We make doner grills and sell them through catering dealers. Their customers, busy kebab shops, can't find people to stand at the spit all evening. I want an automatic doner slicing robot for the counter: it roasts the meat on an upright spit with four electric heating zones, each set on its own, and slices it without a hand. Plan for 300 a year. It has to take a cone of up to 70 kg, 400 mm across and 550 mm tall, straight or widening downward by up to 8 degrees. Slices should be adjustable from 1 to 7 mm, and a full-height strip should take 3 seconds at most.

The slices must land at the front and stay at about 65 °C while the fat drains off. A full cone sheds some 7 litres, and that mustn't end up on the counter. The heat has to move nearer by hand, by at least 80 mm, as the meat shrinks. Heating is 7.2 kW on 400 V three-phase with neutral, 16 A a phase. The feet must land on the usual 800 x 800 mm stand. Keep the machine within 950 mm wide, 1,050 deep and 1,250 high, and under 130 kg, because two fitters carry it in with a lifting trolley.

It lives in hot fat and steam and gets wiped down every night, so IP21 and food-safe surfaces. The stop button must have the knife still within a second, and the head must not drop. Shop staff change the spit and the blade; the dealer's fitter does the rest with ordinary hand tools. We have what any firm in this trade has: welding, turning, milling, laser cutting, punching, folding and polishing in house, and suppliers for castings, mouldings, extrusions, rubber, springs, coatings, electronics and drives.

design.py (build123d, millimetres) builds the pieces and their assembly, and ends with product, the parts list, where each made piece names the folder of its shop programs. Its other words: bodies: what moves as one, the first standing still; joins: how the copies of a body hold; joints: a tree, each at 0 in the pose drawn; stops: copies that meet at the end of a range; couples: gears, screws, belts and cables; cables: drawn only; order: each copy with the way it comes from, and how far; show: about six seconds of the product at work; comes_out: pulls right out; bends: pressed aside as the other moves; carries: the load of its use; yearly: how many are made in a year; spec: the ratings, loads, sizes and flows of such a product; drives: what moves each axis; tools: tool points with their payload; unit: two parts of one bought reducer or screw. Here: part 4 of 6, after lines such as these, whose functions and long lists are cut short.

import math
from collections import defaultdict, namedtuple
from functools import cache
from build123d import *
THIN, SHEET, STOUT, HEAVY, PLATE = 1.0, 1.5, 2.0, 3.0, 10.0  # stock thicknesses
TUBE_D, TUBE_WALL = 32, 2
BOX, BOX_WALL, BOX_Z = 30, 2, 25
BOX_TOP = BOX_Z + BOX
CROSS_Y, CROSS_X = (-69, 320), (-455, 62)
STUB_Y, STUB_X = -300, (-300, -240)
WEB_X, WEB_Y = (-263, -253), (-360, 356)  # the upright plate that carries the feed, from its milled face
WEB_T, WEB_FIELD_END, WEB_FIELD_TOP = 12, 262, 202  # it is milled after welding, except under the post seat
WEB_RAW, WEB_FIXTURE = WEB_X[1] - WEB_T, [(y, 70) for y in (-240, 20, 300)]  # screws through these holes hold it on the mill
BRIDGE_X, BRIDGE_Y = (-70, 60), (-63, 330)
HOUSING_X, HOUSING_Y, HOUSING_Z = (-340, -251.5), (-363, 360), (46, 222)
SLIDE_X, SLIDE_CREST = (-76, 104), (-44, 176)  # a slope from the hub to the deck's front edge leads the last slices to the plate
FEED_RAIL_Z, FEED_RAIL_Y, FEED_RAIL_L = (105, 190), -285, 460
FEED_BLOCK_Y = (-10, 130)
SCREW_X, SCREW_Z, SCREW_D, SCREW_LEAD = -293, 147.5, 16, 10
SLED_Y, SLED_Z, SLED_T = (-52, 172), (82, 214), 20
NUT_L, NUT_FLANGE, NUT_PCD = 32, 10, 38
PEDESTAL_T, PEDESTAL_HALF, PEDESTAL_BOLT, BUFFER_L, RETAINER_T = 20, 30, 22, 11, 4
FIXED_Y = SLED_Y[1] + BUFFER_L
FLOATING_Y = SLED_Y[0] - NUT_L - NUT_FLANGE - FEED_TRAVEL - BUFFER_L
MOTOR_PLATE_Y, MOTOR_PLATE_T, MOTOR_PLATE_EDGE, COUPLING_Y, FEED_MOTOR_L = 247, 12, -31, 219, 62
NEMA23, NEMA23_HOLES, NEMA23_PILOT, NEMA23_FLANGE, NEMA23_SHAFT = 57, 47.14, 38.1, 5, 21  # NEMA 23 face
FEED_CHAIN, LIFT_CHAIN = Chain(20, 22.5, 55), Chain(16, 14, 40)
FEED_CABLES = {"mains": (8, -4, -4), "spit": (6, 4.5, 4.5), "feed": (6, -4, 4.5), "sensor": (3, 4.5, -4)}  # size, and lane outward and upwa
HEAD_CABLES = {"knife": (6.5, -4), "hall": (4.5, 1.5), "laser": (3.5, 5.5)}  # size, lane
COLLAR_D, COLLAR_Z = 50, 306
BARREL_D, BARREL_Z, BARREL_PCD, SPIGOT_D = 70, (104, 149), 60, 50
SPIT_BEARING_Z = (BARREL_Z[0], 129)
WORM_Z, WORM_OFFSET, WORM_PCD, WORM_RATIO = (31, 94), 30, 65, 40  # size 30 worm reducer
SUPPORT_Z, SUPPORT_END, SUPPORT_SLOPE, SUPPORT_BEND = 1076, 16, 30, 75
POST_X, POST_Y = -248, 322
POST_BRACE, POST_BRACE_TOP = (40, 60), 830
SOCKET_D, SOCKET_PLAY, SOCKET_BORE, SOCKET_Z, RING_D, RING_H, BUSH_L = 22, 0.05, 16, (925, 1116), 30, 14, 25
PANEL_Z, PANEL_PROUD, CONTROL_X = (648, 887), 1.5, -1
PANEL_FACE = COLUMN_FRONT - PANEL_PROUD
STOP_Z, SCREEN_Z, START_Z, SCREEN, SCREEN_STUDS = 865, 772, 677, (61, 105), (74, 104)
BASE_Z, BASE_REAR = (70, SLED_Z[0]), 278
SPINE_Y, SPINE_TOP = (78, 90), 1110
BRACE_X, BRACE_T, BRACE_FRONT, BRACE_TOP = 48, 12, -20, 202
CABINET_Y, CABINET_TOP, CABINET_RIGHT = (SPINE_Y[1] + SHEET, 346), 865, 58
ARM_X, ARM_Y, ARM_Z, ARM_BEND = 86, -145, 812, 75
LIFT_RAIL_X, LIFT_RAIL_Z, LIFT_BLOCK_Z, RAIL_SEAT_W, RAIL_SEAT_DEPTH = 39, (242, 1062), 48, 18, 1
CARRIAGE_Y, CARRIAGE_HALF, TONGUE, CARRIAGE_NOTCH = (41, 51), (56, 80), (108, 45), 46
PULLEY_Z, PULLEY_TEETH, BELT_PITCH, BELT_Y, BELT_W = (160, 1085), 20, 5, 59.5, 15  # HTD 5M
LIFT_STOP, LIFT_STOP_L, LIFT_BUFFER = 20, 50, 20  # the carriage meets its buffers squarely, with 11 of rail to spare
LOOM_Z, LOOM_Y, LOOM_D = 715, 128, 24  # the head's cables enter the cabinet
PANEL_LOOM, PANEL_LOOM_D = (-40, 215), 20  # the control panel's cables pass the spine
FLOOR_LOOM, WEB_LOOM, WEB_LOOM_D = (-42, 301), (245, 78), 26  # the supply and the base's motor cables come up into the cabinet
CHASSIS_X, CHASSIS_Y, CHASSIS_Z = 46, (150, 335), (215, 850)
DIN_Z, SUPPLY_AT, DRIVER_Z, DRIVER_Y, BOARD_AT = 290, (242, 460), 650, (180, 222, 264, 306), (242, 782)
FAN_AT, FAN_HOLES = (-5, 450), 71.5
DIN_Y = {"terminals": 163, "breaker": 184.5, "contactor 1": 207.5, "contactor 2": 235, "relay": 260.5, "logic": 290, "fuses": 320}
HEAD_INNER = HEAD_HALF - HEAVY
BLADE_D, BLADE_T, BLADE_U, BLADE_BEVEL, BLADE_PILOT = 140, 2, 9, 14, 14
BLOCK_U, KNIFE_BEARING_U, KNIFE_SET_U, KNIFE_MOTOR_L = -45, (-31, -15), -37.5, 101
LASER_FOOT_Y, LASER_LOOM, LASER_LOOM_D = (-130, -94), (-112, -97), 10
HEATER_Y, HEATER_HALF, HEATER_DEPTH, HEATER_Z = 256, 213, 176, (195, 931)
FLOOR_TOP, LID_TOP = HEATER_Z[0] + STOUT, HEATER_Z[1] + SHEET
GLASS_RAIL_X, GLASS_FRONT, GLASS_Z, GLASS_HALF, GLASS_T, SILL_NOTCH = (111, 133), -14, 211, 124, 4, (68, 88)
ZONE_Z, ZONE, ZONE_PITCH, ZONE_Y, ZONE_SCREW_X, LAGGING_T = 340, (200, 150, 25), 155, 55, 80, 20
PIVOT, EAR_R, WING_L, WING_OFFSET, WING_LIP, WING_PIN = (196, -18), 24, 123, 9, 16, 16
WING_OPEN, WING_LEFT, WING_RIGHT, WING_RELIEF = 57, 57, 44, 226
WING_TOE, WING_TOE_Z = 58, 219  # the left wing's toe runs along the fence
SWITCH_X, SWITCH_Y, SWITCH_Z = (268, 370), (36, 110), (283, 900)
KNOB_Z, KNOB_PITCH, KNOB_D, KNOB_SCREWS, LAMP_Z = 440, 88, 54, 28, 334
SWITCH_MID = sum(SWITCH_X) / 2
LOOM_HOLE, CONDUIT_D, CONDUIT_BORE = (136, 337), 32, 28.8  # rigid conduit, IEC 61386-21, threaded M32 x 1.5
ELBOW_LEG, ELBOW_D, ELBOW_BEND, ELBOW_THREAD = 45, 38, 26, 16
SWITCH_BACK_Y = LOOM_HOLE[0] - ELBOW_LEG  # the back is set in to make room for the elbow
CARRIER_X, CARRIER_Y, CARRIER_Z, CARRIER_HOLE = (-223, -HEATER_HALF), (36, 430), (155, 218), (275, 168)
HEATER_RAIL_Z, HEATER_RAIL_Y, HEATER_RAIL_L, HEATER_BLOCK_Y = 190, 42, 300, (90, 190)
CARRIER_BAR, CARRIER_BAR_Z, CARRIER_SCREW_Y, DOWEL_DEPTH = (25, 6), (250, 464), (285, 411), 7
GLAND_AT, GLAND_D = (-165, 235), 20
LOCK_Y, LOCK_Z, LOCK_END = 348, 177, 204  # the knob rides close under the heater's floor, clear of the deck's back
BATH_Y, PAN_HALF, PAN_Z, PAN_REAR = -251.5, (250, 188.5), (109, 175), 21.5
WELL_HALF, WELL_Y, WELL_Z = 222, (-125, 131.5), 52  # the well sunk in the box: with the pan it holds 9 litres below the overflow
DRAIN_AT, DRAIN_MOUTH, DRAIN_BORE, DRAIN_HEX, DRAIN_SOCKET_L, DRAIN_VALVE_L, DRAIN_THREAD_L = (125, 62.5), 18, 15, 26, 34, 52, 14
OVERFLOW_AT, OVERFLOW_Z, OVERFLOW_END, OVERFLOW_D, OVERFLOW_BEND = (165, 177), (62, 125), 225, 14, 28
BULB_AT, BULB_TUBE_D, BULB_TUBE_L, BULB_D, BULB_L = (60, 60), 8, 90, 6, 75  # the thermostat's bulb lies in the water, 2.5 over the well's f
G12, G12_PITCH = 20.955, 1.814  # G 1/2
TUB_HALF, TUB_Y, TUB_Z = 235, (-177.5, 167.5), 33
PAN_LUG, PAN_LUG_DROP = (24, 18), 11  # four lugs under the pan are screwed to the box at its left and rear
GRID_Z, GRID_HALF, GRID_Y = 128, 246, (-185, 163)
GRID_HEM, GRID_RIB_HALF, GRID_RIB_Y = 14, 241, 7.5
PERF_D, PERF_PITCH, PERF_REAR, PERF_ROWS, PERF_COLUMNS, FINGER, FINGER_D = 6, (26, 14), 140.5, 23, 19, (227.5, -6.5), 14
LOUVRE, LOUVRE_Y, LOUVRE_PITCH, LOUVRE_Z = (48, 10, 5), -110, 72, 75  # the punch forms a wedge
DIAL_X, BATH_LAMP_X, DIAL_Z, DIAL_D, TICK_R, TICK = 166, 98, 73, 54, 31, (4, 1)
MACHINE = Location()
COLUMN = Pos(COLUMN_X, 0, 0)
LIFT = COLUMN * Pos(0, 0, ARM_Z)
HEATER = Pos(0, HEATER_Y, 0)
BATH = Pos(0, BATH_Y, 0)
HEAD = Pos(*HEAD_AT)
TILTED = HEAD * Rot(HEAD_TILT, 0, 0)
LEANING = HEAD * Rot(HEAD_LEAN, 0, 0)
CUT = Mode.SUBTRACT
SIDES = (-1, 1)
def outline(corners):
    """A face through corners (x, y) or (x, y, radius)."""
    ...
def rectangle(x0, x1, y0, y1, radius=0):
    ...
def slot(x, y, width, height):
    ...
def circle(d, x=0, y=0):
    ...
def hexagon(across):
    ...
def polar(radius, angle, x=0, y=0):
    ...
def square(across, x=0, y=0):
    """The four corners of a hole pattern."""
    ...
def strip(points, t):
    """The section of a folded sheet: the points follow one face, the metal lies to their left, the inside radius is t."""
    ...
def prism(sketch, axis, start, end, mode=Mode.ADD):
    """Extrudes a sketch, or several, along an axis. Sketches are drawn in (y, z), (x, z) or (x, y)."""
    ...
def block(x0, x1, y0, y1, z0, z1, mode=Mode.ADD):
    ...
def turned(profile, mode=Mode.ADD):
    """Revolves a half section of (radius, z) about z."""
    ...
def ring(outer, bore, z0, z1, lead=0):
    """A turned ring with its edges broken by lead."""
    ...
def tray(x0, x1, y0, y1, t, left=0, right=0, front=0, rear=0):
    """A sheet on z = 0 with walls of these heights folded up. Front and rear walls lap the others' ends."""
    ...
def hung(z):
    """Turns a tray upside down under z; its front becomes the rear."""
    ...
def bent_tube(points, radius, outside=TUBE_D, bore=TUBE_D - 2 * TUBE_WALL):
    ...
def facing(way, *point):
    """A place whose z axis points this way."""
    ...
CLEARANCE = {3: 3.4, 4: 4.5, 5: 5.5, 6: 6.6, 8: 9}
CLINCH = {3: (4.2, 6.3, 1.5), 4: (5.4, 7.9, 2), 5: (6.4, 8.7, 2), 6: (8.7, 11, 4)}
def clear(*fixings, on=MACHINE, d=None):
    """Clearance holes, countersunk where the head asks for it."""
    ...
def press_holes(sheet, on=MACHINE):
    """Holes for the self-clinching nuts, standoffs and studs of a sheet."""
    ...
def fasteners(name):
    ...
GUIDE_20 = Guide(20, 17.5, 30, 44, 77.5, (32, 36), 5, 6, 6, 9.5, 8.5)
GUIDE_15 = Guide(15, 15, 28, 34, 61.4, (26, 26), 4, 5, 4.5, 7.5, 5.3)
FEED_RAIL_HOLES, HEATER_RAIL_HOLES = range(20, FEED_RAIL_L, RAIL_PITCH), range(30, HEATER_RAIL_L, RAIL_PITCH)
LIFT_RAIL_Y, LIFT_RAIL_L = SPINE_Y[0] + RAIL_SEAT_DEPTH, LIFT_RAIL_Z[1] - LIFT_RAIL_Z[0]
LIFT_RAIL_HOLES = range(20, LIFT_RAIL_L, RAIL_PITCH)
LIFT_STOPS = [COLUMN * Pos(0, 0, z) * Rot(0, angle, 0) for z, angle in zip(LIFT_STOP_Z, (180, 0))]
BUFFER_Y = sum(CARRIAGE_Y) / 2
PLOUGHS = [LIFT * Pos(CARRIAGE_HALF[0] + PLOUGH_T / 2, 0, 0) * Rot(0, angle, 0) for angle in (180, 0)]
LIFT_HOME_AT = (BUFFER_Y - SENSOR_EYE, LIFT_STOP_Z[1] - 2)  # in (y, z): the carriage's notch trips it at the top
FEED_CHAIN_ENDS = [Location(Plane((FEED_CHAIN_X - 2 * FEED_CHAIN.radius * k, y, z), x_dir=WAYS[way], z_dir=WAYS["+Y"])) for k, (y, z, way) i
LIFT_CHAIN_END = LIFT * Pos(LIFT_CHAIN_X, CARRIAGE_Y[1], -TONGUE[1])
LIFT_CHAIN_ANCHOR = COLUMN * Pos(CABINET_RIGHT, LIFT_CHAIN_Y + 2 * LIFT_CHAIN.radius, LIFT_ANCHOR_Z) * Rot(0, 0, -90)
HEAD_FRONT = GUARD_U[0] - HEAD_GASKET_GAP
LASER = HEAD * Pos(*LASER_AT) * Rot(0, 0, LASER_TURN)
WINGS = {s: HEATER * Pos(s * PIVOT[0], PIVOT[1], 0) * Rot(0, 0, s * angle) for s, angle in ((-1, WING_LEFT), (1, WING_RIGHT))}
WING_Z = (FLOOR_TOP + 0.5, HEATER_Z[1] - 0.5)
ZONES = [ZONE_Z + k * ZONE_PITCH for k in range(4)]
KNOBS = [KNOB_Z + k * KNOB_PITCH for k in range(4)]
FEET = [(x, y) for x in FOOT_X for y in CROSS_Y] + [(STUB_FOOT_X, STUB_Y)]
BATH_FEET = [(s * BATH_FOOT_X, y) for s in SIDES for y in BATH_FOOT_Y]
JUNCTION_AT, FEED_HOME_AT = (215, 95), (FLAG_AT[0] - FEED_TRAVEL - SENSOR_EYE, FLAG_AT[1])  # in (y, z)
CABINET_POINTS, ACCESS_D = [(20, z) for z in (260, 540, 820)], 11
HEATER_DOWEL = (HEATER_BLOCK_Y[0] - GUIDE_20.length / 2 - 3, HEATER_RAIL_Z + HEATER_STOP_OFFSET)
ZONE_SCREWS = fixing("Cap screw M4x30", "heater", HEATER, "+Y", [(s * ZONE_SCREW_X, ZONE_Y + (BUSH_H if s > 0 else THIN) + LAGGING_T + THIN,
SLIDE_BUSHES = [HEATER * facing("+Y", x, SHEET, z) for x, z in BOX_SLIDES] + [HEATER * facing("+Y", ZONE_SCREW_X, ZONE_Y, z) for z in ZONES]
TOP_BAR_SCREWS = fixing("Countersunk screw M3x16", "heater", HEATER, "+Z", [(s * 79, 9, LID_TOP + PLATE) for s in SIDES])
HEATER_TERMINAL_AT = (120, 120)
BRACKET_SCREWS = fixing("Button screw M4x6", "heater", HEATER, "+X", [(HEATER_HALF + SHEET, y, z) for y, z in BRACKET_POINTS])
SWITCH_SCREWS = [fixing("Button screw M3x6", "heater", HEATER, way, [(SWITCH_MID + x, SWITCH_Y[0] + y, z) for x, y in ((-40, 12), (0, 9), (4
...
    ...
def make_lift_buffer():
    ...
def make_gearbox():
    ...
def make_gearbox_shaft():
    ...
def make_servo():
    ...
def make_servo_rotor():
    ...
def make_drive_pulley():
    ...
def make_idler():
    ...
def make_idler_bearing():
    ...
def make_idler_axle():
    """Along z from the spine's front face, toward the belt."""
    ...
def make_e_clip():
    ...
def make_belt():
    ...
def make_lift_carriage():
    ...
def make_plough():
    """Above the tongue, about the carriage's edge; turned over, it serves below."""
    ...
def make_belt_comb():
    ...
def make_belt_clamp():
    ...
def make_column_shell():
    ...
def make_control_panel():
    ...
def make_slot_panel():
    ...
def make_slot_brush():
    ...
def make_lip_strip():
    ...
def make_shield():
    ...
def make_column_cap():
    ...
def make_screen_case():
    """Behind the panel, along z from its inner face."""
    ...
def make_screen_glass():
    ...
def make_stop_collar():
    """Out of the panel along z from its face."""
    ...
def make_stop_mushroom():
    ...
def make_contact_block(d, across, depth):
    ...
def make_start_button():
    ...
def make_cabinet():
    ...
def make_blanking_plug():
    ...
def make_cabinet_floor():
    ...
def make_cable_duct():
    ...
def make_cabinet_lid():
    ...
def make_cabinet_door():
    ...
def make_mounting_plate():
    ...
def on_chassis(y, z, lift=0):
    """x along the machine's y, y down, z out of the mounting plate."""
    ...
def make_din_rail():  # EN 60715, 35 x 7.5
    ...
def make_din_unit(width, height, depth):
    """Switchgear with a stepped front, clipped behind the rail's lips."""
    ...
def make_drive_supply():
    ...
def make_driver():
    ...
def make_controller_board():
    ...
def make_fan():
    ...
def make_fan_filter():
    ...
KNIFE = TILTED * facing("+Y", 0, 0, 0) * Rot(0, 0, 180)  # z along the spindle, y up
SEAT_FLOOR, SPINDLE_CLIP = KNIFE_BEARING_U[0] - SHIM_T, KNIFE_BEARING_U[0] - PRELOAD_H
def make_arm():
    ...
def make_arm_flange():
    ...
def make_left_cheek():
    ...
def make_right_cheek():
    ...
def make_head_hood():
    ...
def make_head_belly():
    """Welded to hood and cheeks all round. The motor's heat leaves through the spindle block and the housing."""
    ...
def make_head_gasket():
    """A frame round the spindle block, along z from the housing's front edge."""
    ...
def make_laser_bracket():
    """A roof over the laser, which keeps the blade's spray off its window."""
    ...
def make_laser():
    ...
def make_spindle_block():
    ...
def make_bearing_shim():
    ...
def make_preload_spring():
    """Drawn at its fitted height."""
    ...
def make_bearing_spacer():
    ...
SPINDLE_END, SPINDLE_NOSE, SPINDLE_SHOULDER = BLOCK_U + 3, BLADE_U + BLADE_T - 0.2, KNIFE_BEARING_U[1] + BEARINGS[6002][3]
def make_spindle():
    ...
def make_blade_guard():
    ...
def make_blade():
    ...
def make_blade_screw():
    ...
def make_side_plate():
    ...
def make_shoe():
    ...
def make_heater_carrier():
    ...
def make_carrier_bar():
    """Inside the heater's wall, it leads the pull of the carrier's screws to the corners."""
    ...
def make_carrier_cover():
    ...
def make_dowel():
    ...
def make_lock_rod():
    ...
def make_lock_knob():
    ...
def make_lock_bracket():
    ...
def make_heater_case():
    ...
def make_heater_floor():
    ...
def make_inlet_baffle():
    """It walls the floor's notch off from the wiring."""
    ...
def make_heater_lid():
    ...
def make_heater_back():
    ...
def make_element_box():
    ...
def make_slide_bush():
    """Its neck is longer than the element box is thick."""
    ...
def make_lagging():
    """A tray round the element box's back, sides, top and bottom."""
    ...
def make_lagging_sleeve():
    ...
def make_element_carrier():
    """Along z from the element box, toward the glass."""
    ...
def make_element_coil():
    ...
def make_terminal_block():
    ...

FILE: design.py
def make_grommet(d, t):
    r = d / 2
    with BuildPart() as grommet:
        turned([(r - 2, -1.5), (r + 1.5, -1.5), (r + 1.5, 0), (r, 0), (r, t), (r + 1.5, t), (r + 1.5, t + 1.5), (r - 2, t + 1.5)])
    return grommet.part


def make_laser_grommet():
    r, bore, t = LASER_LOOM_D / 2, HEAD_CABLES["laser"][0] / 2, HEAVY + STOUT
    with BuildPart() as grommet:
        turned([(bore, 0), (r - 0.5, 0), (r, 0.5), (r, t), (r + 1.5, t), (r + 1.5, t + 1.5), (bore, t + 1.5)])
    return grommet.part


def make_cable_grip(t, holes):
    """A split grommet that is closed but for its cables."""
    with BuildPart() as grip:
        add(make_grommet(LOOM_D, t))
        prism(circle(LOOM_D - 2), "Z", -1.5, t + 1.5)
        prism(holes, "Z", -1.5, t + 1.5, CUT)
    return grip.part


def make_floor_grip():
    return make_cable_grip(HEAVY, [circle(d, -out, -up) for d, out, up in FEED_CABLES.values()])


def make_duct_grip():
    sizes = [d for d, _ in HEAD_CABLES.values()]
    return make_cable_grip(SHEET, slot(0, 0, max(sizes), sum(sizes)))


CONDUIT_PATH = [(SWITCH_MID, SWITCH_BACK_Y, LOOM_HOLE[1]), (SWITCH_MID, *LOOM_HOLE), (SWITCH_MID - ELBOW_LEG, *LOOM_HOLE)]
ELBOW_ENDS = [facing("+Y", *CONDUIT_PATH[0]), facing("+X", *CONDUIT_PATH[2])]
CONDUIT_X = (HEATER_HALF - 8, CONDUIT_PATH[2][0] + ELBOW_THREAD - 2)
CONDUIT_NUTS = [ELBOW_ENDS[0] * Pos(0, 0, -SHEET), facing("+X", HEATER_HALF - SHEET, *LOOM_HOLE), facing("-X", HEATER_HALF, *LOOM_HOLE)]


def make_conduit():
    """It takes all the wires from the heater to the switch box."""
    with BuildPart() as conduit:
        ring(CONDUIT_D, CONDUIT_BORE, *CONDUIT_X)
    return conduit.part


def make_conduit_nut():
    with BuildPart() as nut:
        ring(ELBOW_D, CONDUIT_D, -4, 0)
    return nut.part


def make_conduit_elbow():
    with BuildPart() as elbow:
        bent_tube(CONDUIT_PATH, ELBOW_BEND, ELBOW_D, CONDUIT_BORE - 2)
        prism(circle(CONDUIT_D, SWITCH_MID, LOOM_HOLE[1]) - circle(CONDUIT_BORE - 2, SWITCH_MID, LOOM_HOLE[1]), "Y", SWITCH_BACK_Y - 8, SWITCH_BACK_Y)
        prism(circle(CONDUIT_D, *LOOM_HOLE), "X", CONDUIT_PATH[2][0], CONDUIT_PATH[2][0] + ELBOW_THREAD, CUT)
    return elbow.part


def make_gland(cable_d):
    with BuildPart() as gland:
        turned([(0, -8), (GLAND_D / 2, -8), (GLAND_D / 2, 0), (11, 0), (11, 22, 4), (0, 22)])
        prism(hexagon(24), "Z", 0, 4)
        prism(circle(cable_d), "Z", -8, 22, CUT)
    return gland.part


def make_gland_nut(d):
    with BuildPart() as nut:
        prism(hexagon(d + 4), "Z", -4, 0)
        prism(circle(d), "Z", -4, 0, CUT)
    return nut.part


def make_glass_rail():
    """About the middle of its height, so that it serves on either side."""
    inner, outer = GLASS_RAIL_X
    with BuildPart() as rail:
        prism(strip([(inner, GLASS_FRONT), (outer, GLASS_FRONT), (outer, 0)], SHEET), "Z", (GLASS_Z - LID_TOP) / 2, (LID_TOP - GLASS_Z) / 2)
    return rail.part


def make_glass_sill():
    with BuildPart() as sill:
        block(-GLASS_RAIL_X[1], GLASS_RAIL_X[1], GLASS_FRONT, 0, GLASS_Z - STOUT, GLASS_Z)
        block(*SILL_NOTCH, GLASS_FRONT, GLASS_FRONT + 4, GLASS_Z - STOUT, GLASS_Z, CUT)
    return sill.part


GLASS_MID, GLASS_H, GLASS_Y = (GLASS_Z + LID_TOP) / 2, LID_TOP - GLASS_Z, -9


def make_glass_gasket():
    with BuildPart() as gasket:
        block(GLASS_RAIL_X[0] + 3, GLASS_RAIL_X[1] - 2 * SHEET, GLASS_FRONT + SHEET, 0, -GLASS_H / 2, GLASS_H / 2)
        block(0, GLASS_HALF, GLASS_Y + 1.5, GLASS_Y + GLASS_T - 1.5, 3 - GLASS_H / 2, GLASS_H / 2 - 3, CUT)  # the glass squeezes it by a quarter
    return gasket.part


def make_glass():
    with BuildPart() as glass:
        block(-GLASS_HALF, GLASS_HALF, GLASS_Y, GLASS_Y + GLASS_T, 3 - GLASS_H / 2, GLASS_H / 2 - 3)
    return glass.part


def make_top_bar():
    with BuildPart() as bar:
        block(-GLASS_RAIL_X[1], GLASS_RAIL_X[1], GLASS_FRONT, GLASS_FRONT + 30, LID_TOP, LID_TOP + PLATE)
        clear(TOP_BAR_SCREWS, on=HEATER)
    return bar.part


def wing(relief):
    """A right wing about its pivot, pointing along -y."""
    (bottom, top), x, heel = WING_Z, WING_OFFSET, 10
    with BuildPart() as sheet:
        prism(strip([(x - SHEET, heel), (x - SHEET, -WING_L), (x + WING_LIP, -WING_L)], SHEET), "Z", bottom + 2 * SHEET, top - 2 * SHEET)
        prism(strip([(x, top - 20), (x, top), (-9, top)], SHEET), "Y", 8 - WING_L, heel)
        prism(outline([(-9, -24), (-10, -24), (-10, -WING_L), (-2, -WING_L), (-2, 8 - WING_L)]), "Z", top - SHEET, top, CUT)
        prism(strip([(-9, bottom), (x, bottom), (x, bottom + 20)], SHEET), "Y", -heel, heel)
        if relief:
            block(0, x + WING_LIP, -WING_L, -WING_TOE, bottom, relief, CUT)  # passes over the low housing
            block(0, x + WING_LIP, -WING_TOE, -heel, bottom, WING_TOE_Z, CUT)
        prism(circle(5.2), "Z", bottom, top, CUT)
        prism(circle(CLINCH[5][0], 0, -WING_PIN), "Z", top - SHEET, top, CUT)
    return sheet.part


def make_right_wing():
    return wing(0)


def make_left_wing():
    with BuildPart() as left:
        mirror(wing(WING_RELIEF), Plane.YZ)
    return left.part


def make_switch_box():
    depth = SWITCH_Y[1] - SWITCH_Y[0]
    with BuildPart() as box:
        add(facing("+Y", 0, SWITCH_Y[0], 0) * tray(*SWITCH_X, -SWITCH_Z[1], -SWITCH_Z[0], SHEET, depth, depth, depth, depth))
        prism([circle(10.2, SWITCH_MID, LAMP_Z)] + [circle(10, SWITCH_MID, z) for z in KNOBS], "Y", SWITCH_Y[0], SWITCH_Y[0] + SHEET, CUT)
        clear(REGULATOR_SCREWS, *SWITCH_BACK_SCREWS, on=HEATER)
        press_holes("Switch box", HEATER)
    return box.part


def make_switch_back():
    rear, face, bottom, top = SWITCH_Y[1], SWITCH_BACK_Y - SHEET, SWITCH_Z[0] + SHEET, SWITCH_Z[1] - SHEET
    with BuildPart() as back:
        prism(strip([(rear, top), (face, top), (face, bottom), (rear, bottom)], SHEET), "X", SWITCH_X[0] + SHEET + 0.3, SWITCH_X[1] - SHEET - 0.3)
        prism(circle(CONDUIT_D + 0.4, SWITCH_MID, LOOM_HOLE[1]), "Y", face, SWITCH_BACK_Y, CUT)
        press_holes("Switch back", HEATER)
    return back.part


def make_top_bracket():
    with BuildPart() as bracket:
        add(hung(SWITCH_Z[1] + SHEET) * tray(HEATER_HALF, SWITCH_X[1], -SWITCH_Y[1], -SWITCH_Y[0], SHEET, left=25, rear=25))
        block(SWITCH_X[0] - 0.5, SWITCH_X[1], SWITCH_Y[0], SWITCH_Y[0] + 2 * SHEET + 1, SWITCH_Z[1] - 25, SWITCH_Z[1] + SHEET, CUT)
        prism(circle(4, SWITCH_X[0] - 11, SWITCH_Z[1] - 10), "Y", SWITCH_Y[0], SWITCH_Y[0] + SHEET, CUT)
        clear(BRACKET_SCREWS, SWITCH_SCREWS[1], SWITCH_BACK_SCREWS[1], on=HEATER)
    return bracket.part


def make_bottom_bracket():
    with BuildPart() as bracket:
        mirror(make_top_bracket(), Plane.XY.offset(sum(SWITCH_Z) / 2))
    return bracket.part


def make_regulator():
    """Behind the panel, with its face on z = 0."""
    with BuildPart() as case:
        prism(rectangle(-22, 22, -22, 22, 3), "Z", -28, 0)
        prism(circle(6.1), "Z", -20, 0, CUT)
        prism([circle(4, s * KNOB_SCREWS / 2, 0) for s in SIDES], "Z", -7, 0, CUT)
    return case.part


def make_regulator_spindle():
    with BuildPart() as spindle:
        prism(circle(6), "Z", -19.9, 18)
        block(-3, 3, 1.6, 3, 6, 18, CUT)
    return spindle.part


def knob_socket():
    prism(circle(42), "Z", 2.5, 6, CUT)  # room for the screw heads
    with BuildSketch(Plane.XY.offset(6)) as bore:
        Circle(3)
        with Locations((0, 4.6)):
            Rectangle(6, 6, mode=CUT)
    extrude(bore.sketch, 12, mode=CUT)


def make_knob():
    r = KNOB_D / 2
    with BuildPart() as knob:
        turned([(0, 2.5), (r, 2.5), (r, 10, 1.5), (r - 4, 12), (0, 12)])
        prism(outline([(1 - r, 9), (r - 6, 9), (r - 8, 28, 3), (-r - 1, 28, 2), (-r - 1, 14)]), "Y", -6, 6)  # grip with its nose
        prism(slot(0, 12, 3, 20), "Z", 11, 13.5)  # index rib
        prism(circle(3.5, 0, 17), "Z", 11, 14.5)
        knob_socket()
    return knob.part


def make_dial():
    r = DIAL_D / 2
    with BuildPart() as dial:
        turned([(0, 2.5), (r, 2.5), (r - 1, 10, 2), (15, 13, 2), (12.5, 33, 2), (9.5, 33), (9.5, 32), (0, 32)])
        prism([circle(16, *polar(20.5, 45 * k)) for k in range(8)], "Z", 15, 33, CUT)  # flutes
        knob_socket()
    return dial.part


def make_lamp():
    with BuildPart() as lamp:
        turned([(0, -24), (5, -24), (5, 0), (6.5, 0), (6.5, 1.5), (4, 4, 2), (0, 4)])
    return lamp.part


# ---------------------------------------------------------------- bath

LOUVRES = [LOUVRE_Y + k * LOUVRE_PITCH for k in range(4)]
TICKS = [(*polar(TICK_R, angle, DIAL_X, DIAL_Z), angle) for angle in (0, 135, 180, 270)]
TUB_LOOM = (-90, 76)


def hood(drop):
    """The wedge of a louvre along x, open toward -y, on z = -drop."""
    length, width, height = LOUVRE
    with BuildPart() as wedge:
        prism(outline([(-width / 2, -drop), (width / 2, -drop), (-width / 2, height - drop)]), "X", -length / 2, length / 2)
        prism(outline([(-length / 2, -drop), (length / 2, -drop), (length / 2 - height, height - drop), (height - length / 2, height - drop)]), "Y", -width / 2, width / 2, Mode.INTERSECT)
    return wedge.part


def bath_tray():
    wall = PAN_Z[0] - TUB_Z  # the pan lies on the walls
    with BuildPart() as tub:
        add(Pos(0, 0, TUB_Z) * tray(-TUB_HALF, TUB_HALF, *TUB_Y, THIN, wall, wall, wall, wall))
        prism([circle(10, DIAL_X, DIAL_Z), circle(10.2, BATH_LAMP_X, DIAL_Z)], "Y", TUB_Y[0], TUB_Y[0] + THIN, CUT)
        prism([circle(GLAND_D + 0.2, *TUB_LOOM), circle(G12 + 3, *DRAIN_AT)], "Y", TUB_Y[1] - THIN, TUB_Y[1], CUT)
        clear(THERMOSTAT_SCREWS, on=BATH)
        press_holes("Bath box", BATH)
    return tub.part


def make_bath_box():
    places = [facing("+X", TUB_HALF, y, LOUVRE_Z) for y in LOUVRES]
    with BuildPart() as tub:
        add(bath_tray())
        add([place * hood(0) for place in places])
        add([place * hood(THIN) for place in places], mode=CUT)
        prism([Pos(x, z) * Rot(0, 0, angle) * rectangle(-TICK[0] / 2, TICK[0] / 2, -TICK[1] / 2, TICK[1] / 2) for x, z, angle in TICKS], "Y", TUB_Y[0], TUB_Y[0] + 0.2, CUT)
    return tub.part


WELL_SECTION = [(-WELL_HALF, PAN_Z[0]), (-WELL_HALF, WELL_Z), (WELL_HALF, WELL_Z), (WELL_HALF, PAN_Z[0])]


def make_hot_plate():
    """The floor and the sides of the well. The heater is drawn up against it."""
    with BuildPart() as plate:
        prism(strip(WELL_SECTION, SHEET), "Y", WELL_Y[0] + SHEET, WELL_Y[1] - SHEET)
    return plate.part


def make_well_front():
    with BuildPart() as front:
        add(end_wall(WELL_SECTION, WELL_Y[0]))
        prism(circle(BULB_TUBE_D + 0.2, *BULB_AT), "Y", WELL_Y[0], WELL_Y[0] + SHEET, CUT)
    return front.part


def make_well_back():
    """The drain's mouth is level with the well's floor."""
    rear = WELL_Y[1]
    with BuildPart() as back:
        add(end_wall(WELL_SECTION, rear - SHEET))
        prism(circle(DRAIN_HEX + 6, *DRAIN_AT), "Y", rear - SHEET, rear)
        prism(circle(DRAIN_MOUTH, *DRAIN_AT), "Y", rear - SHEET, rear, CUT)
    return back.part


def make_pan_lug():
    """About its screw, under the head."""
    w, h = PAN_LUG
    with BuildPart() as lug:
        prism(outline([(-w / 2, -PAN_LUG_DROP), (w / 2, -PAN_LUG_DROP), (w / 2, h - PAN_LUG_DROP, 3), (-w / 2, h - PAN_LUG_DROP, 3)]), "Z", -SHEET, 0)
        prism(circle(CLEARANCE[3]), "Z", -SHEET, 0, CUT)
    return lug.part


def make_bulb_pocket():
    """Along z from the outer face of the well's front."""
    with BuildPart() as pocket:
        turned([(BULB_D / 2, -6), (BULB_TUBE_D / 2, -6), (BULB_TUBE_D / 2, BULB_TUBE_L, 2), (0, BULB_TUBE_L), (0, BULB_TUBE_L - 1), (BULB_D / 2, BULB_TUBE_L - 1)])
    return pocket.part


def make_bulb():
    with BuildPart() as bulb:
        prism(circle(BULB_D), "Z", BULB_TUBE_L - 1 - BULB_L, BULB_TUBE_L - 1)
    return bulb.part


OVERFLOW_PATH = [(*OVERFLOW_AT, OVERFLOW_Z[1]), (*OVERFLOW_AT, OVERFLOW_Z[0]), (OVERFLOW_END, OVERFLOW_AT[1], OVERFLOW_Z[0])]


def make_overflow_pipe():
    """Its mouth stands lower than the perforated plate and the pan's back. It ends at the open right side, for a hose of 13 to the fat bucket."""
    with BuildPart() as pipe:
        bent_tube(OVERFLOW_PATH, OVERFLOW_BEND, OVERFLOW_D, OVERFLOW_D - 2 * THIN)
    return pipe.part


def make_heating_plate():
    with BuildPart() as mat:
        prism(rectangle(-150, 150, -90, 90, 8), "Z", -MAT_T, 0)
        block(-20, 20, -85, -60, -MAT_T - 8, -MAT_T)  # covered terminals and cut-out
        prism([circle(CLEARANCE[4] + 1.5, x, y) for x, y in MAT_POINTS], "Z", -MAT_T, 0, CUT)
    return mat.part


def make_bath_foot():
    with BuildPart() as foot:
        turned([(0, 0), (9, 0, 2), (12, TUB_Z), (3, TUB_Z), (3, TUB_Z + 8), (0, TUB_Z + 8)])
    return foot.part


def pan_section(top):
    w = PAN_HALF[0]
    return [(-w, top), (-w, PAN_Z[0]), (w, PAN_Z[0]), (w, top)]


def make_water_pan():
    reach = PAN_HALF[1] - SHEET
    with BuildPart() as pan:
        prism(strip(pan_section(PAN_Z[1]), SHEET), "Y", -reach, reach)
        fillet([edge for edge in pan.edges().filter_by(Axis.X) if edge.center().Z > PAN_Z[1] - 0.1 and edge.center().Y > 0], 6)
        mouth = rectangle(SHEET - WELL_HALF, WELL_HALF - SHEET, WELL_Y[0] + SHEET, WELL_Y[1] - SHEET)
        prism([mouth, circle(OVERFLOW_D + 0.2, *OVERFLOW_AT)], "Z", PAN_Z[0], PAN_Z[0] + SHEET, CUT)
    return pan.part


def make_pan_front():
    return end_wall(pan_section(PAN_Z[1]), -PAN_HALF[1])


def make_pan_back():
    """Low enough to pass under the deck."""
    return end_wall(pan_section(PAN_Z[0] + PAN_REAR), PAN_HALF[1] - SHEET)


DRAIN = BATH * facing("+Y", DRAIN_AT[0], WELL_Y[1], DRAIN_AT[1]) * Rot(0, 0, 180)  # z to the rear, y up; the hand reaches it from the right, under the deck
VALVE_Z = (TUB_Y[1] + 2 - WELL_Y[1], TUB_Y[1] + 2 - WELL_Y[1] + DRAIN_VALVE_L)  # it stands outside the box
DRAIN_BALL_Z, TAIL_Z, TAIL_L = VALVE_Z[0] + 25, VALVE_Z[1] + 18, 50


def make_drain_socket():
    with BuildPart() as socket:
        ring(DRAIN_HEX, G12, 0, DRAIN_SOCKET_L)
    return socket.part


def make_drain_valve():
    inlet, outlet = VALVE_Z
    with BuildPart() as valve:
        prism(hexagon(DRAIN_HEX), "Z", inlet, outlet)
        prism(circle(G12), "Z", inlet - DRAIN_THREAD_L - 2, inlet)
        prism(circle(DRAIN_BORE), "Z", 0, outlet, CUT)
        prism(circle(G12), "Z", outlet - DRAIN_THREAD_L, outlet, CUT)
        prism(circle(22.1, 0, DRAIN_BALL_Z), "Y", -10.05, 10.05, CUT)
        prism(circle(8.1, 0, DRAIN_BALL_Z), "Y", 0, DRAIN_HEX, CUT)
    return valve.part


def make_drain_lever():
    """Shut."""
    with BuildPart() as lever:
        prism(circle(22, 0, DRAIN_BALL_Z), "Y", -10, 10)
        prism(circle(DRAIN_BORE, 0, DRAIN_BALL_Z), "X", -12, 12, CUT)
        prism(circle(8, 0, DRAIN_BALL_Z), "Y", 10, 22)
        prism(slot(-32, DRAIN_BALL_Z, 78, 14), "Y", 20, 24)
    return lever.part


def make_drain_tail():
    """It points to the open right side, for a hose of 19 to the fat bucket."""
    outlet = VALVE_Z[1]
    with BuildPart() as tail:
        bent_tube([(0, 0, outlet - DRAIN_THREAD_L + 2), (0, 0, TAIL_Z), (-TAIL_L, 0, TAIL_Z)], 12, 19, DRAIN_BORE)
        ring(G12, DRAIN_BORE, outlet - DRAIN_THREAD_L + 2, outlet + 3)
        for x in (4, 12):
            prism(circle(20, 0, TAIL_Z) - circle(DRAIN_BORE, 0, TAIL_Z), "X", x - TAIL_L, x + 3 - TAIL_L)  # barbs
    return tail.part


def perforations():
    rows = [(PERF_PITCH[0] * (i - (PERF_COLUMNS - 1 - k % 2) / 2), PERF_REAR - PERF_PITCH[1] * k) for k in range(PERF_ROWS) for i in range(PERF_COLUMNS - k % 2)]
    return [(x, y) for x, y in rows if math.hypot(abs(x) - FINGER[0], y - FINGER[1]) > FINGER_D + 2]


def make_perforated_plate():
    (front, rear), floor, hem, bend = GRID_Y, PAN_Z[0] + SHEET, GRID_Z - GRID_HEM, 2 * THIN
    holes = [circle(PERF_D, x, y) for x, y in perforations()] + [circle(FINGER_D, s * FINGER[0], FINGER[1]) for s in SIDES]
    with BuildPart() as grid:
        prism(strip([(GRID_HALF, floor), (GRID_HALF, GRID_Z), (-GRID_HALF, GRID_Z), (-GRID_HALF, floor)], THIN), "Y", front + bend, rear - bend)
        prism(strip([(rear, hem), (rear, GRID_Z), (front, GRID_Z), (front, hem)], THIN), "X", bend - GRID_HALF, GRID_HALF - bend)
        prism(holes, "Z", GRID_Z - THIN, GRID_Z, CUT)
    return grid.part


def make_plate_rib():
    """It bridges the well between two rows of holes."""
    with BuildPart() as rib:
        prism(rectangle(-GRID_RIB_HALF, GRID_RIB_HALF, PAN_Z[0] + SHEET, GRID_Z - THIN), "Y", GRID_RIB_Y - SHEET / 2, GRID_RIB_Y + SHEET / 2)
    return rib.part


# ---------------------------------------------------------------- assembly

ON_WEB = Rot(0, -90, 0)
LIFT_MOTOR = COLUMN * facing("-Y", 0, SPINE_Y[1], PULLEY_Z[0])
PULLEYS = [COLUMN * facing(way, 0, y, z) for way, y, z in zip(("+Y", "-Y"), (BELT_Y - 1.5, BELT_Y + BELT_W + 1.5), PULLEY_Z)]
FEED_MOTOR = facing("-Y", SCREW_X, MOTOR_PLATE_Y + MOTOR_PLATE_T, SCREW_Z)
SPIT_MOTOR = facing("-Y", -WORM_OFFSET, 55, WORM_MID)
KNIFE_MOTOR = KNIFE * Pos(0, 0, BLOCK_U)
FIXED_BEARINGS, FLOATING_BEARING = [along_screw(FIXED_Y + k) for k in (4, 12)], along_screw(FLOATING_Y - 12)
POST_BRACE_AT = Pos(POST_X - (TUBE_D + POST_BRACE[0]) / 2, POST_Y, 0)
BEHIND_SCREEN = COLUMN * facing("+Y", CONTROL_X, PANEL_FACE + SHEET, SCREEN_Z)
STOP, START = (COLUMN * facing("-Y", CONTROL_X, PANEL_FACE, z) for z in (STOP_Z, START_Z))
ELEMENTS = [HEATER * facing("-Y", 0, ZONE_Y, z) for z in ZONES]
GLASS_SIDES = [HEATER * Pos(0, 0, GLASS_MID) * Rot(0, angle, 0) for angle in (180, 0)]
REGULATORS = [HEATER * facing("-Y", SWITCH_MID, SWITCH_Y[0] + SHEET, z) for z in KNOBS]
THERMOSTAT = BATH * facing("-Y", DIAL_X, TUB_Y[0] + THIN, DIAL_Z)
BULB_POCKET = BATH * facing("+Y", BULB_AT[0], WELL_Y[0], BULB_AT[1])
PAN_LUGS = [place for screws in PAN_SCREWS for place in screws.places]
GLANDS = [HEATER * facing("+Y", GLAND_AT[0], HEATER_DEPTH + THIN, GLAND_AT[1]), BATH * facing("+Y", TUB_LOOM[0], TUB_Y[1], TUB_LOOM[1])]

if __name__ == "__main__":
    assembly = Compound(children=[
        *[Pos(0, y, 0) * make_cross_tube() for y in CROSS_Y],  # Cross tube
        Pos(0, STUB_Y, 0) * make_foot_stub(),  # Foot stub-1
        *[Pos(x, y, BOX_Z) * make_foot_bush() for x, y in FEET],  # Foot bush
        MACHINE * make_feed_plate(),  # Feed plate-1
        facing("+X", WEB_RAW, *WEB_LOOM) * make_grommet(WEB_LOOM_D, WEB_T),  # Grommet 26-1
        *[Pos(WEB_X[1], y, BOX_TOP) * make_gusset() for y in CROSS_Y],  # Gusset
        MACHINE * make_post_seat(),  # Post seat-1
        MACHINE * make_bridge(),  # Bridge-1
        MACHINE * make_deck(),  # Deck-1
        MACHINE * make_deck_back(),  # Deck back-1
        MACHINE * make_slice_slide(),  # Slice slide-1
        *[Pos(x, 0, 0) * make_slide_end() for x in (SLIDE_X[0], SLIDE_X[1] - SHEET)],  # Slide end
        MACHINE * make_low_housing(),  # Low housing-1
        MACHINE * make_feed_cover(),  # Feed cover-1
        MACHINE * make_feed_brush(),  # Feed brush-1

        MACHINE * make_motor_hatch(),  # Motor hatch-1
        MACHINE * make_chain_tray(),  # Chain tray-1
        *[place * make_chain_end(FEED_CHAIN) for place in FEED_CHAIN_ENDS],  # Feed chain end
        *[Pos(x, y, 0) * make_foot() for x, y in FEET],  # Levelling foot
        facing("-X", BRIDGE_X[0], *JUNCTION_AT) * make_junction_box(),  # Junction box-1
        *[Pos(WEB_X[0], FEED_RAIL_Y, z) * ON_WEB * make_rail(GUIDE_20, FEED_RAIL_L, FEED_RAIL_HOLES) for z in FEED_RAIL_Z],  # Feed rail
        *[Pos(WEB_X[0], y, z) * ON_WEB * make_guide_block(GUIDE_20) for y in FEED_BLOCK_Y for z in FEED_RAIL_Z],  # Feed block
        *[place * make_bearing_block() for place in (FIXED_BLOCK, FLOATING_BLOCK)],  # Bearing block
        FIXED_BLOCK * make_bearing_retainer(),  # Bearing retainer-1
        *[place * make_inner_ring(7001) for place in FIXED_BEARINGS],  # Inner ring 7001
        *[place * make_outer_ring(7001) for place in FIXED_BEARINGS],  # Outer ring 7001
        FLOATING_BEARING * make_inner_ring(6001),  # Inner ring 6001-1
        FLOATING_BEARING * make_outer_ring(6001),  # Outer ring 6001-1
        along_screw(FIXED_Y + PEDESTAL_T) * make_screw_spacer(),  # Screw spacer-1
        along_screw(FLOATING_Y - 13) * make_circlip(11.5, 15.5, 1),  # Screw circlip-1
        along_screw(0) * make_ball_screw(),  # Ball screw-1
        along_screw(SLED_Y[0] - NUT_L) * make_ball_nut(),  # Ball nut-1
        *[along_screw(y) * make_screw_buffer() for y in (SLED_Y[1], FLOATING_Y)],  # Feed buffer
        along_screw(COUPLING_Y) * make_coupling(),  # Coupling-1
        SCREW_AXIS * Pos(0, MOTOR_PLATE_Y, 0) * make_motor_plate(),  # Motor plate-1
        SCREW_AXIS * make_coupling_guard(),  # Coupling guard-1
        FEED_MOTOR * make_feed_motor(),  # Feed motor-1
        FEED_MOTOR * Rot(0, 0, 90) * make_rotor(FEED_MOTOR_L, NEMA23_SHAFT),  # Feed rotor-1
        SCREW_AXIS * Pos(0, SLED_Y[0], 0) * make_nut_housing(),  # Nut housing-1
        SCREW_AXIS * make_feed_carriage(),  # Feed carriage-1
        facing("-X", WEB_RAW, *FEED_HOME_AT) * make_home_sensor(),  # Feed home sensor-1
        MACHINE * make_spit_housing(),  # Spit housing-1
        MACHINE * make_deck_gasket(),  # Deck gasket-1
        MACHINE * make_spit_shaft(),  # Spit shaft-1
        *[Pos(0, 0, z) * make_inner_ring(6004) for z in SPIT_BEARING_Z],  # Inner ring 6004
        *[Pos(0, 0, z) * make_outer_ring(6004) for z in SPIT_BEARING_Z],  # Outer ring 6004
        Pos(0, 0, BARREL_Z[1] - 7) * make_lip_seal(25, 42),  # Spit seal-1
        Pos(0, 0, BARREL_Z[0] - 1.2) * make_circlip(19, 23.4, 1.2),  # Spit circlip-1
        Pos(4, 0, WORM_KEY[2]) * make_key(*WORM_KEY[:2]),  # Worm key-1
        Pos(6.5, 0, HUB_KEY[2]) * make_key(*HUB_KEY[:2]),  # Hub key-1
        MACHINE * make_hub(),  # Hub-1
        MACHINE * make_hub_disc(),  # Hub disc-1
        MACHINE * make_spit(),  # Spit-1
        Pos(0, 0, COLLAR_Z) * make_spit_collar(),  # Spit collar-1
        MACHINE * make_reducer_cradle(),  # Reducer cradle-1
        MACHINE * make_worm_reducer(),  # Worm reducer-1
        MACHINE * make_worm_wheel(),  # Worm wheel-1
        SPIT_MOTOR * make_spit_motor(),  # Spit motor-1
        SPIT_MOTOR * make_worm(),  # Worm-1
        MACHINE * make_top_support(),  # Top support-1
        facing("+X", 0, 0, SUPPORT_Z) * make_support_cap(),  # Support cap-1
        facing("+Y", 0, (SOCKET_D - SOCKET_PLAY) / 2, SUPPORT_Z) * make_socket_screw(),  # Socket screw-1
        POST_BRACE_AT * make_post_brace(),  # Post brace-1
        POST_BRACE_AT * make_brace_cap(),  # Brace cap-1
        MACHINE * make_post_foot(),  # Post foot-1
        Pos(0, 0, SOCKET_Z[0]) * make_socket(),  # Socket-1
        Pos(0, 0, SOCKET_Z[0]) * make_socket_bush(),  # Socket bush-1
        Pos(0, 0, SUPPORT_Z + TUBE_D / 2) * make_socket_ring(),  # Socket ring-1
        COLUMN * make_column_base(),  # Column base-1
        COLUMN * make_spine(),  # Spine-1
        *[COLUMN * Pos(s * BRACE_X, 0, 0) * make_spine_brace() for s in SIDES],  # Spine brace
        COLUMN * facing("+Y", PANEL_LOOM[0], SPINE_Y[0], PANEL_LOOM[1]) * make_grommet(PANEL_LOOM_D, SPINE_Y[1] - SPINE_Y[0]),  # Grommet 20-1
        *[COLUMN * facing("-Y", s * LIFT_RAIL_X, LIFT_RAIL_Y, LIFT_RAIL_Z[0]) * make_rail(GUIDE_15, LIFT_RAIL_L, LIFT_RAIL_HOLES) for s in SIDES],  # Lift rail
        *[LIFT * facing("-Y", x, LIFT_RAIL_Y, z) * make_guide_block(GUIDE_15) for x, z in square((2 * LIFT_RAIL_X, 2 * LIFT_BLOCK_Z))],  # Lift block
        *[place * make_lift_stop() for place in LIFT_STOPS],  # Lift stop
        *[place * facing("-Z", 0, BUFFER_Y, -LIFT_STOP / 2) * make_lift_buffer() for place in LIFT_STOPS],  # Lift buffer
        COLUMN * facing("-X", -LIFT_STOP / 2, *LIFT_HOME_AT) * make_home_sensor(),  # Lift home sensor-1
        LIFT_MOTOR * make_gearbox(),  # Lift gearbox-1
        LIFT_MOTOR * make_gearbox_shaft(),  # Gearbox shaft-1
        LIFT_MOTOR * make_servo(),  # Lift servo-1
        LIFT_MOTOR * make_servo_rotor(),  # Servo rotor-1
        PULLEYS[0] * make_drive_pulley(),  # Drive pulley-1
        PULLEYS[1] * make_idler(),  # Idler pulley-1
        PULLEYS[1] * make_idler_bearing(),  # Idler bearing-1
        COLUMN * facing("-Y", 0, SPINE_Y[0], PULLEY_Z[1]) * make_idler_axle(),  # Idler axle-1
        COLUMN * facing("-Y", 0, BELT_Y - 2, PULLEY_Z[1]) * make_e_clip(),  # E-clip-1
        COLUMN * make_belt(),  # Belt-1
        LIFT * make_lift_carriage(),  # Lift carriage-1
        *[place * make_plough() for place in PLOUGHS],  # Plough
        LIFT * make_belt_comb(),  # Belt comb-1
        LIFT * make_belt_clamp(),  # Belt clamp-1
        COLUMN * make_column_shell(),  # Column shell-1
        COLUMN * make_control_panel(),  # Control panel-1
        COLUMN * make_slot_panel(),  # Slot panel-1
        COLUMN * make_slot_brush(),  # Slot brush-1
        COLUMN * make_lip_strip(),  # Lip strip-1
        COLUMN * make_shield(),  # Shield-1
        COLUMN * make_column_cap(),  # Column cap-1
        BEHIND_SCREEN * make_screen_case(),  # Touchscreen-1
        BEHIND_SCREEN * make_screen_glass(),  # Screen glass-1
        STOP * make_stop_collar(),  # Stop button collar-1
        STOP * make_stop_mushroom(),  # Stop mushroom-1
        STOP * Pos(0, 0, -SHEET) * make_contact_block(22, 30, 45),  # Stop contact block-1
        START * make_start_button(),  # Start button-1
        START * Pos(0, 0, -SHEET) * make_contact_block(16, 22, 35),  # Start contact block-1
        COLUMN * make_cabinet(),  # Cabinet-1
        COLUMN * make_cabinet_floor(),  # Cabinet floor-1
        COLUMN * Pos(*FLOOR_LOOM, BASE_Z[1]) * make_floor_grip(),  # Floor cable grip-1
        COLUMN * make_cable_duct(),  # Cable duct-1
        COLUMN * make_cabinet_lid(),  # Cabinet lid-1
        COLUMN * make_cabinet_door(),  # Cabinet door-1
        COLUMN * make_mounting_plate(),  # Mounting plate-1
        on_chassis(sum(CHASSIS_Y) / 2, DIN_Z) * make_din_rail(),  # DIN rail-1
        on_chassis(DIN_Y["terminals"], DIN_Z) * make_din_unit(24, 50, 47),  # Cabinet terminals-1
        on_chassis(DIN_Y["breaker"], DIN_Z) * make_din_unit(18, 82, 75),  # Circuit breaker-1
        *[on_chassis(DIN_Y[f"contactor {k}"], DIN_Z) * make_din_unit(27, 58, 64) for k in (1, 2)],  # Contactor
        on_chassis(DIN_Y["relay"], DIN_Z) * make_din_unit(22.5, 90, 97),  # Safety relay-1
        on_chassis(DIN_Y["logic"], DIN_Z) * make_din_unit(35, 90, 60),  # Logic supply-1
        on_chassis(DIN_Y["fuses"], DIN_Z) * make_din_unit(24, 82, 60),  # Drive fuses-1
        on_chassis(*SUPPLY_AT) * make_drive_supply(),  # Drive supply-1
        *[on_chassis(y, DRIVER_Z) * make_driver() for y in DRIVER_Y[:2]],  # Stepper driver
        on_chassis(DRIVER_Y[2], DRIVER_Z) * make_driver(),  # Servo driver-1
        on_chassis(DRIVER_Y[3], DRIVER_Z) * make_driver(),  # Knife driver-1
        on_chassis(*BOARD_AT, 8) * make_controller_board(),  # Controller board-1
        COLUMN * facing("-Y", FAN_AT[0], CABINET_Y[1] - SHEET, FAN_AT[1]) * make_fan(),  # Fan-1
        COLUMN * facing("+Y", FAN_AT[0], CABINET_Y[1], FAN_AT[1]) * make_fan_filter(),  # Fan filter-1
        COLUMN * facing("-X", CABINET_RIGHT, LOOM_Y, LOOM_Z) * make_duct_grip(),  # Grommet 24-1
        *[COLUMN * facing("+Y", x, CABINET_Y[1], z) * make_blanking_plug() for x, z in CABINET_POINTS],  # Blanking plug
        LIFT_CHAIN_ANCHOR * make_chain_end(LIFT_CHAIN, 4),  # Lift chain anchor-1
        LIFT_CHAIN_END * make_chain_end(LIFT_CHAIN),  # Lift chain end-1
        LIFT * facing("-Y", ARM_X, CARRIAGE_Y[1], 0) * make_grommet(LOOM_D, PLATE),  # Arm grommet-1
        LIFT * make_arm(),  # Arm-1
        LIFT * make_arm_flange(),  # Arm flange-1
        HEAD * make_left_cheek(),  # Left cheek-1
        HEAD * make_right_cheek(),  # Right cheek-1
        HEAD * make_head_hood(),  # Head hood-1
        HEAD * make_head_belly(),  # Head belly-1
        KNIFE * Pos(0, 0, HEAD_FRONT) * make_head_gasket(),  # Head gasket-1
        HEAD * make_laser_bracket(),  # Laser bracket-1
        HEAD * facing("-X", -HEAD_INNER, *LASER_LOOM) * make_laser_grommet(),  # Laser grommet-1
        LASER * make_laser(),  # Laser sensor-1
        TILTED * make_spindle_block(),  # Spindle block-1
        KNIFE_MOTOR * make_knife_motor(),  # Knife motor-1
        KNIFE_MOTOR * make_knife_plug(),  # Knife plug-1
        KNIFE_MOTOR * make_rotor(KNIFE_MOTOR_L, NEMA23_SHAFT),  # Knife rotor-1
        *[KNIFE * Pos(0, 0, u) * make_inner_ring(6002) for u in KNIFE_BEARING_U],  # Inner ring 6002
        *[KNIFE * Pos(0, 0, u) * make_outer_ring(6002) for u in KNIFE_BEARING_U],  # Outer ring 6002
        KNIFE * Pos(0, 0, KNIFE_BEARING_U[0] + BEARINGS[6002][3]) * make_bearing_spacer(),  # Bearing spacer-1
        KNIFE * Pos(0, 0, SEAT_FLOOR) * make_bearing_shim(),  # Bearing shim-1
        KNIFE * Pos(0, 0, SPINDLE_CLIP) * make_preload_spring(),  # Preload spring-1
        KNIFE * Pos(0, 0, SPINDLE_CLIP - 1) * make_circlip(14.3, 19, 1),  # Spindle circlip-1
        KNIFE * Pos(0, 0, SPINDLE_SHOULDER) * make_lip_seal(22, 32),  # Spindle seal-1
        KNIFE * make_spindle(),  # Spindle-1
        KNIFE * make_blade_guard(),  # Blade guard-1
        KNIFE * Pos(0, 0, BLADE_U) * make_blade(),  # Blade-1
        KNIFE * Pos(0, 0, BLADE_U + BLADE_T) * make_blade_screw(),  # Blade screw-1
        LEANING * make_side_plate(),  # Side plate-1
        HEAD * make_shoe(),  # Shoe-1
        *[Pos(CARRIER_X[0], y, HEATER_RAIL_Z) * ON_WEB * make_guide_block(GUIDE_20) for y in HEATER_BLOCK_Y],  # Heater block
        Pos(CARRIER_X[0], HEATER_RAIL_Y, HEATER_RAIL_Z) * ON_WEB * make_rail(GUIDE_20, HEATER_RAIL_L, HEATER_RAIL_HOLES),  # Heater rail-1
        MACHINE * make_heater_carrier(),  # Heater carrier-1
        MACHINE * make_carrier_cover(),  # Carrier cover-1
        *[HEATER * Pos(0, 0, z) * make_carrier_bar() for z in CARRIER_BAR_Z],  # Carrier bar
        facing("-X", CARRIER_X[0] + DOWEL_DEPTH, *HEATER_DOWEL) * make_dowel(),  # Stop dowel-1
        facing("+X", HOUSING_X[1], LOCK_Y, LOCK_Z) * make_lock_rod(),  # Lock rod-1
        facing("+X", LOCK_END, LOCK_Y, LOCK_Z) * make_lock_knob(),  # Lock knob-1
        HEATER * make_lock_bracket(),  # Lock bracket-1
        HEATER * make_heater_case(),  # Heater case-1
        HEATER * make_heater_floor(),  # Heater floor-1
        HEATER * make_inlet_baffle(),  # Inlet baffle-1
        HEATER * make_heater_lid(),  # Heater lid-1
        HEATER * make_heater_back(),  # Heater back-1
        HEATER * make_element_box(),  # Element box-1
        *[place * make_slide_bush() for place in SLIDE_BUSHES],  # Slide bush
        HEATER * make_lagging(),  # Lagging-1
        *[place * make_lagging_sleeve() for place in ZONE_SCREWS.places],  # Lagging sleeve
        *[place * make_element_carrier() for place in ELEMENTS],  # Element carrier
        *[place * make_element_coil() for place in ELEMENTS],  # Element coil
        HEATER * Pos(*HEATER_TERMINAL_AT, FLOOR_TOP) * make_terminal_block(),  # Heater terminals-1
        HEATER * facing("+X", 0, *LOOM_HOLE) * make_conduit(),  # Conduit-1
        HEATER * make_conduit_elbow(),  # Conduit elbow-1
        *[HEATER * place * make_conduit_nut() for place in CONDUIT_NUTS],  # Conduit nut
        GLANDS[0] * make_gland(10),  # Heater gland-1
        *[place * Pos(0, 0, -THIN) * make_gland_nut(GLAND_D) for place in GLANDS],  # Gland nut
        *[place * make_glass_rail() for place in GLASS_SIDES],  # Glass rail
        *[place * make_glass_gasket() for place in GLASS_SIDES],  # Glass gasket
        HEATER * make_glass_sill(),  # Glass sill-1
        GLASS_SIDES[1] * make_glass(),  # Glass-1
        HEATER * make_top_bar(),  # Top bar-1
        WINGS[-1] * make_left_wing(),  # Left wing-1
        WINGS[1] * make_right_wing(),  # Right wing-1
        HEATER * make_switch_box(),  # Switch box-1
        HEATER * make_switch_back(),  # Switch back-1
        HEATER * make_top_bracket(),  # Top bracket-1
        HEATER * make_bottom_bracket(),  # Bottom bracket-1
        *[place * make_regulator() for place in REGULATORS],  # Regulator
        *[place * make_regulator_spindle() for place in REGULATORS],  # Regulator spindle
        *[place * make_knob() for place in REGULATORS],  # Knob
        *[place * make_lamp() for place in (HEATER * facing("-Y", SWITCH_MID, SWITCH_Y[0], LAMP_Z), BATH * facing("-Y", BATH_LAMP_X, TUB_Y[0], DIAL_Z))],  # Pilot lamp
        BATH * make_bath_box(),  # Bath box-1
        BATH * make_hot_plate(),  # Hot plate-1
        BATH * make_well_front(),  # Well front-1
        BATH * make_well_back(),  # Well back-1
        *[place * make_pan_lug() for place in PAN_LUGS],  # Pan lug
        BATH * make_overflow_pipe(),  # Overflow pipe-1
        BULB_POCKET * make_bulb_pocket(),  # Bulb pocket-1
        BULB_POCKET * make_bulb(),  # Thermostat bulb-1
        BATH * Pos(0, 0, WELL_Z) * make_heating_plate(),  # Bath heater-1
        *[BATH * Pos(x, y, 0) * make_bath_foot() for x, y in BATH_FEET],  # Bath foot
        GLANDS[1] * make_gland(7),  # Bath gland-1
        THERMOSTAT * make_regulator(),  # Thermostat-1
        THERMOSTAT * make_regulator_spindle(),  # Thermostat spindle-1
        THERMOSTAT * make_dial(),  # Dial-1
        BATH * make_water_pan(),  # Water pan-1
        BATH * make_pan_front(),  # Pan front-1
        BATH * make_pan_back(),  # Pan back-1
        DRAIN * make_drain_socket(),  # Drain socket-1
        DRAIN * make_drain_valve(),  # Drain valve-1
        DRAIN * make_drain_lever(),  # Drain lever-1
        DRAIN * make_drain_tail(),  # Drain tail-1
        BATH * make_perforated_plate(),  # Perforated plate-1
        BATH * make_plate_rib(),  # Plate rib-1
        *[earth.place * make_lock_washer() for earth in EARTHS],  # Lock washer
        *[earth.place * make_earth_lug() for earth in EARTHS],  # Earth lug
        *fasteners("Button screw M3x6"),  # Button screw M3x6
        *fasteners("Button screw M3x8"),  # Button screw M3x8
        *fasteners("Button screw M3x10"),  # Button screw M3x10
        *fasteners("Button screw M4x6"),  # Button screw M4x6
        *fasteners("Button screw M4x8"),  # Button screw M4x8
        *fasteners("Button screw M4x10"),  # Button screw M4x10
        *fasteners("Button screw M4x12"),  # Button screw M4x12
        *fasteners("Button screw M4x16"),  # Button screw M4x16
        *fasteners("Button screw M5x10"),  # Button screw M5x10
        *fasteners("Button screw M5x12"),  # Button screw M5x12
        *fasteners("Button screw M5x20"),  # Button screw M5x20
        *fasteners("Button screw M5x25"),  # Button screw M5x25
        *fasteners("Button screw M6x20"),  # Button screw M6x20
        *fasteners("Button screw M8x25"),  # Button screw M8x25
        *fasteners("Cap screw M3x12"),  # Cap screw M3x12
        *fasteners("Cap screw M3x25"),  # Cap screw M3x25
        *fasteners("Cap screw M4x12"),  # Cap screw M4x12
        *fasteners("Cap screw M4x14"),  # Cap screw M4x14
        *fasteners("Cap screw M4x16"),  # Cap screw M4x16
        *fasteners("Cap screw M4x30"),  # Cap screw M4x30
        *fasteners("Cap screw M4x45"),  # Cap screw M4x45
        *fasteners("Cap screw M5x6"),  # Cap screw M5x6
        *fasteners("Cap screw M5x10"),  # Cap screw M5x10
        *fasteners("Cap screw M5x14"),  # Cap screw M5x14
        *fasteners("Cap screw M5x16"),  # Cap screw M5x16
        *fasteners("Cap screw M5x20"),  # Cap screw M5x20
        *fasteners("Cap screw M5x25"),  # Cap screw M5x25
        *fasteners("Cap screw M5x30"),  # Cap screw M5x30
        *fasteners("Cap screw M5x60"),  # Cap screw M5x60
        *fasteners("Cap screw M6x12"),  # Cap screw M6x12
        *fasteners("Cap screw M6x14"),  # Cap screw M6x14
        *fasteners("Cap screw M6x25"),  # Cap screw M6x25
        *fasteners("Cap screw M6x45"),  # Cap screw M6x45
        *fasteners("Cap screw M8x18"),  # Cap screw M8x18
        *fasteners("Cap screw M8x20"),  # Cap screw M8x20
        *fasteners("Cap screw M8x25"),  # Cap screw M8x25
        *fasteners("Clinch nut M3"),  # Clinch nut M3
        *fasteners("Clinch nut M4"),  # Clinch nut M4
        *fasteners("Clinch nut M5"),  # Clinch nut M5
        *fasteners("Clinch nut M6"),  # Clinch nut M6
        *fasteners("Countersunk screw M3x16"),  # Countersunk screw M3x16
        *fasteners("Countersunk screw M4x12"),  # Countersunk screw M4x12
        *fasteners("Countersunk screw M5x14"),  # Countersunk screw M5x14
        *fasteners("Countersunk screw M5x16"),  # Countersunk screw M5x16
        *fasteners("Countersunk screw M5x20"),  # Countersunk screw M5x20
        *fasteners("Countersunk screw M6x25"),  # Countersunk screw M6x25
        *fasteners("Countersunk screw M8x25"),  # Countersunk screw M8x25
        *fasteners("Lock nut M5"),  # Lock nut M5
        *fasteners("Lock nut M12x1"),  # Lock nut M12x1
        *fasteners("Nut M3"),  # Nut M3
        *fasteners("Nut M4"),  # Nut M4
        *fasteners("Nut M5"),  # Nut M5
        *fasteners("Set screw M4x4"),  # Set screw M4x4
        *fasteners("Set screw M4x6"),  # Set screw M4x6
        *fasteners("Set screw M6x10"),  # Set screw M6x10
        *fasteners("Standoff M3x10"),  # Standoff M3x10
        *fasteners("Standoff M4x10"),  # Standoff M4x10
        *fasteners("Stud M3x8"),  # Stud M3x8
        *fasteners("Stud M4x8"),  # Stud M4x8
        *fasteners("Stud M4x10"),  # Stud M4x10
        *fasteners("Stud M5x10"),  # Stud M5x10
        *fasteners("Thin nut M8"),  # Thin nut M8
        *fasteners("Thin nut M10"),  # Thin nut M10
        *fasteners("Thin nut M10x0.75"),  # Thin nut M10x0.75
        *fasteners("Washer M6"),  # Washer M6
        *fasteners("Washer M10"),  # Washer M10
        *fasteners("Wave washer M5"),  # Wave washer M5
        *fasteners("Weld stud M4x10"),  # Weld stud M4x10
    ])


# ---------------------------------------------------------------- product

STAINLESS, ALUMINIUM = "stainless steel 304", "aluminium 6061-T6"
SELF_CLINCHING, CLINCH_STEEL = ("Clinch nut", "Stud", "Standoff"), "stainless steel 420"  # the hardened kind that is sold for stainless sheet
FEED_DRIVE = "closed-loop stepper motor NEMA 23, 24 V 2 A, 0.55 N m, with encoder"
BALL_SCREW = "ball screw 1610 with flanged nut and machined ends"
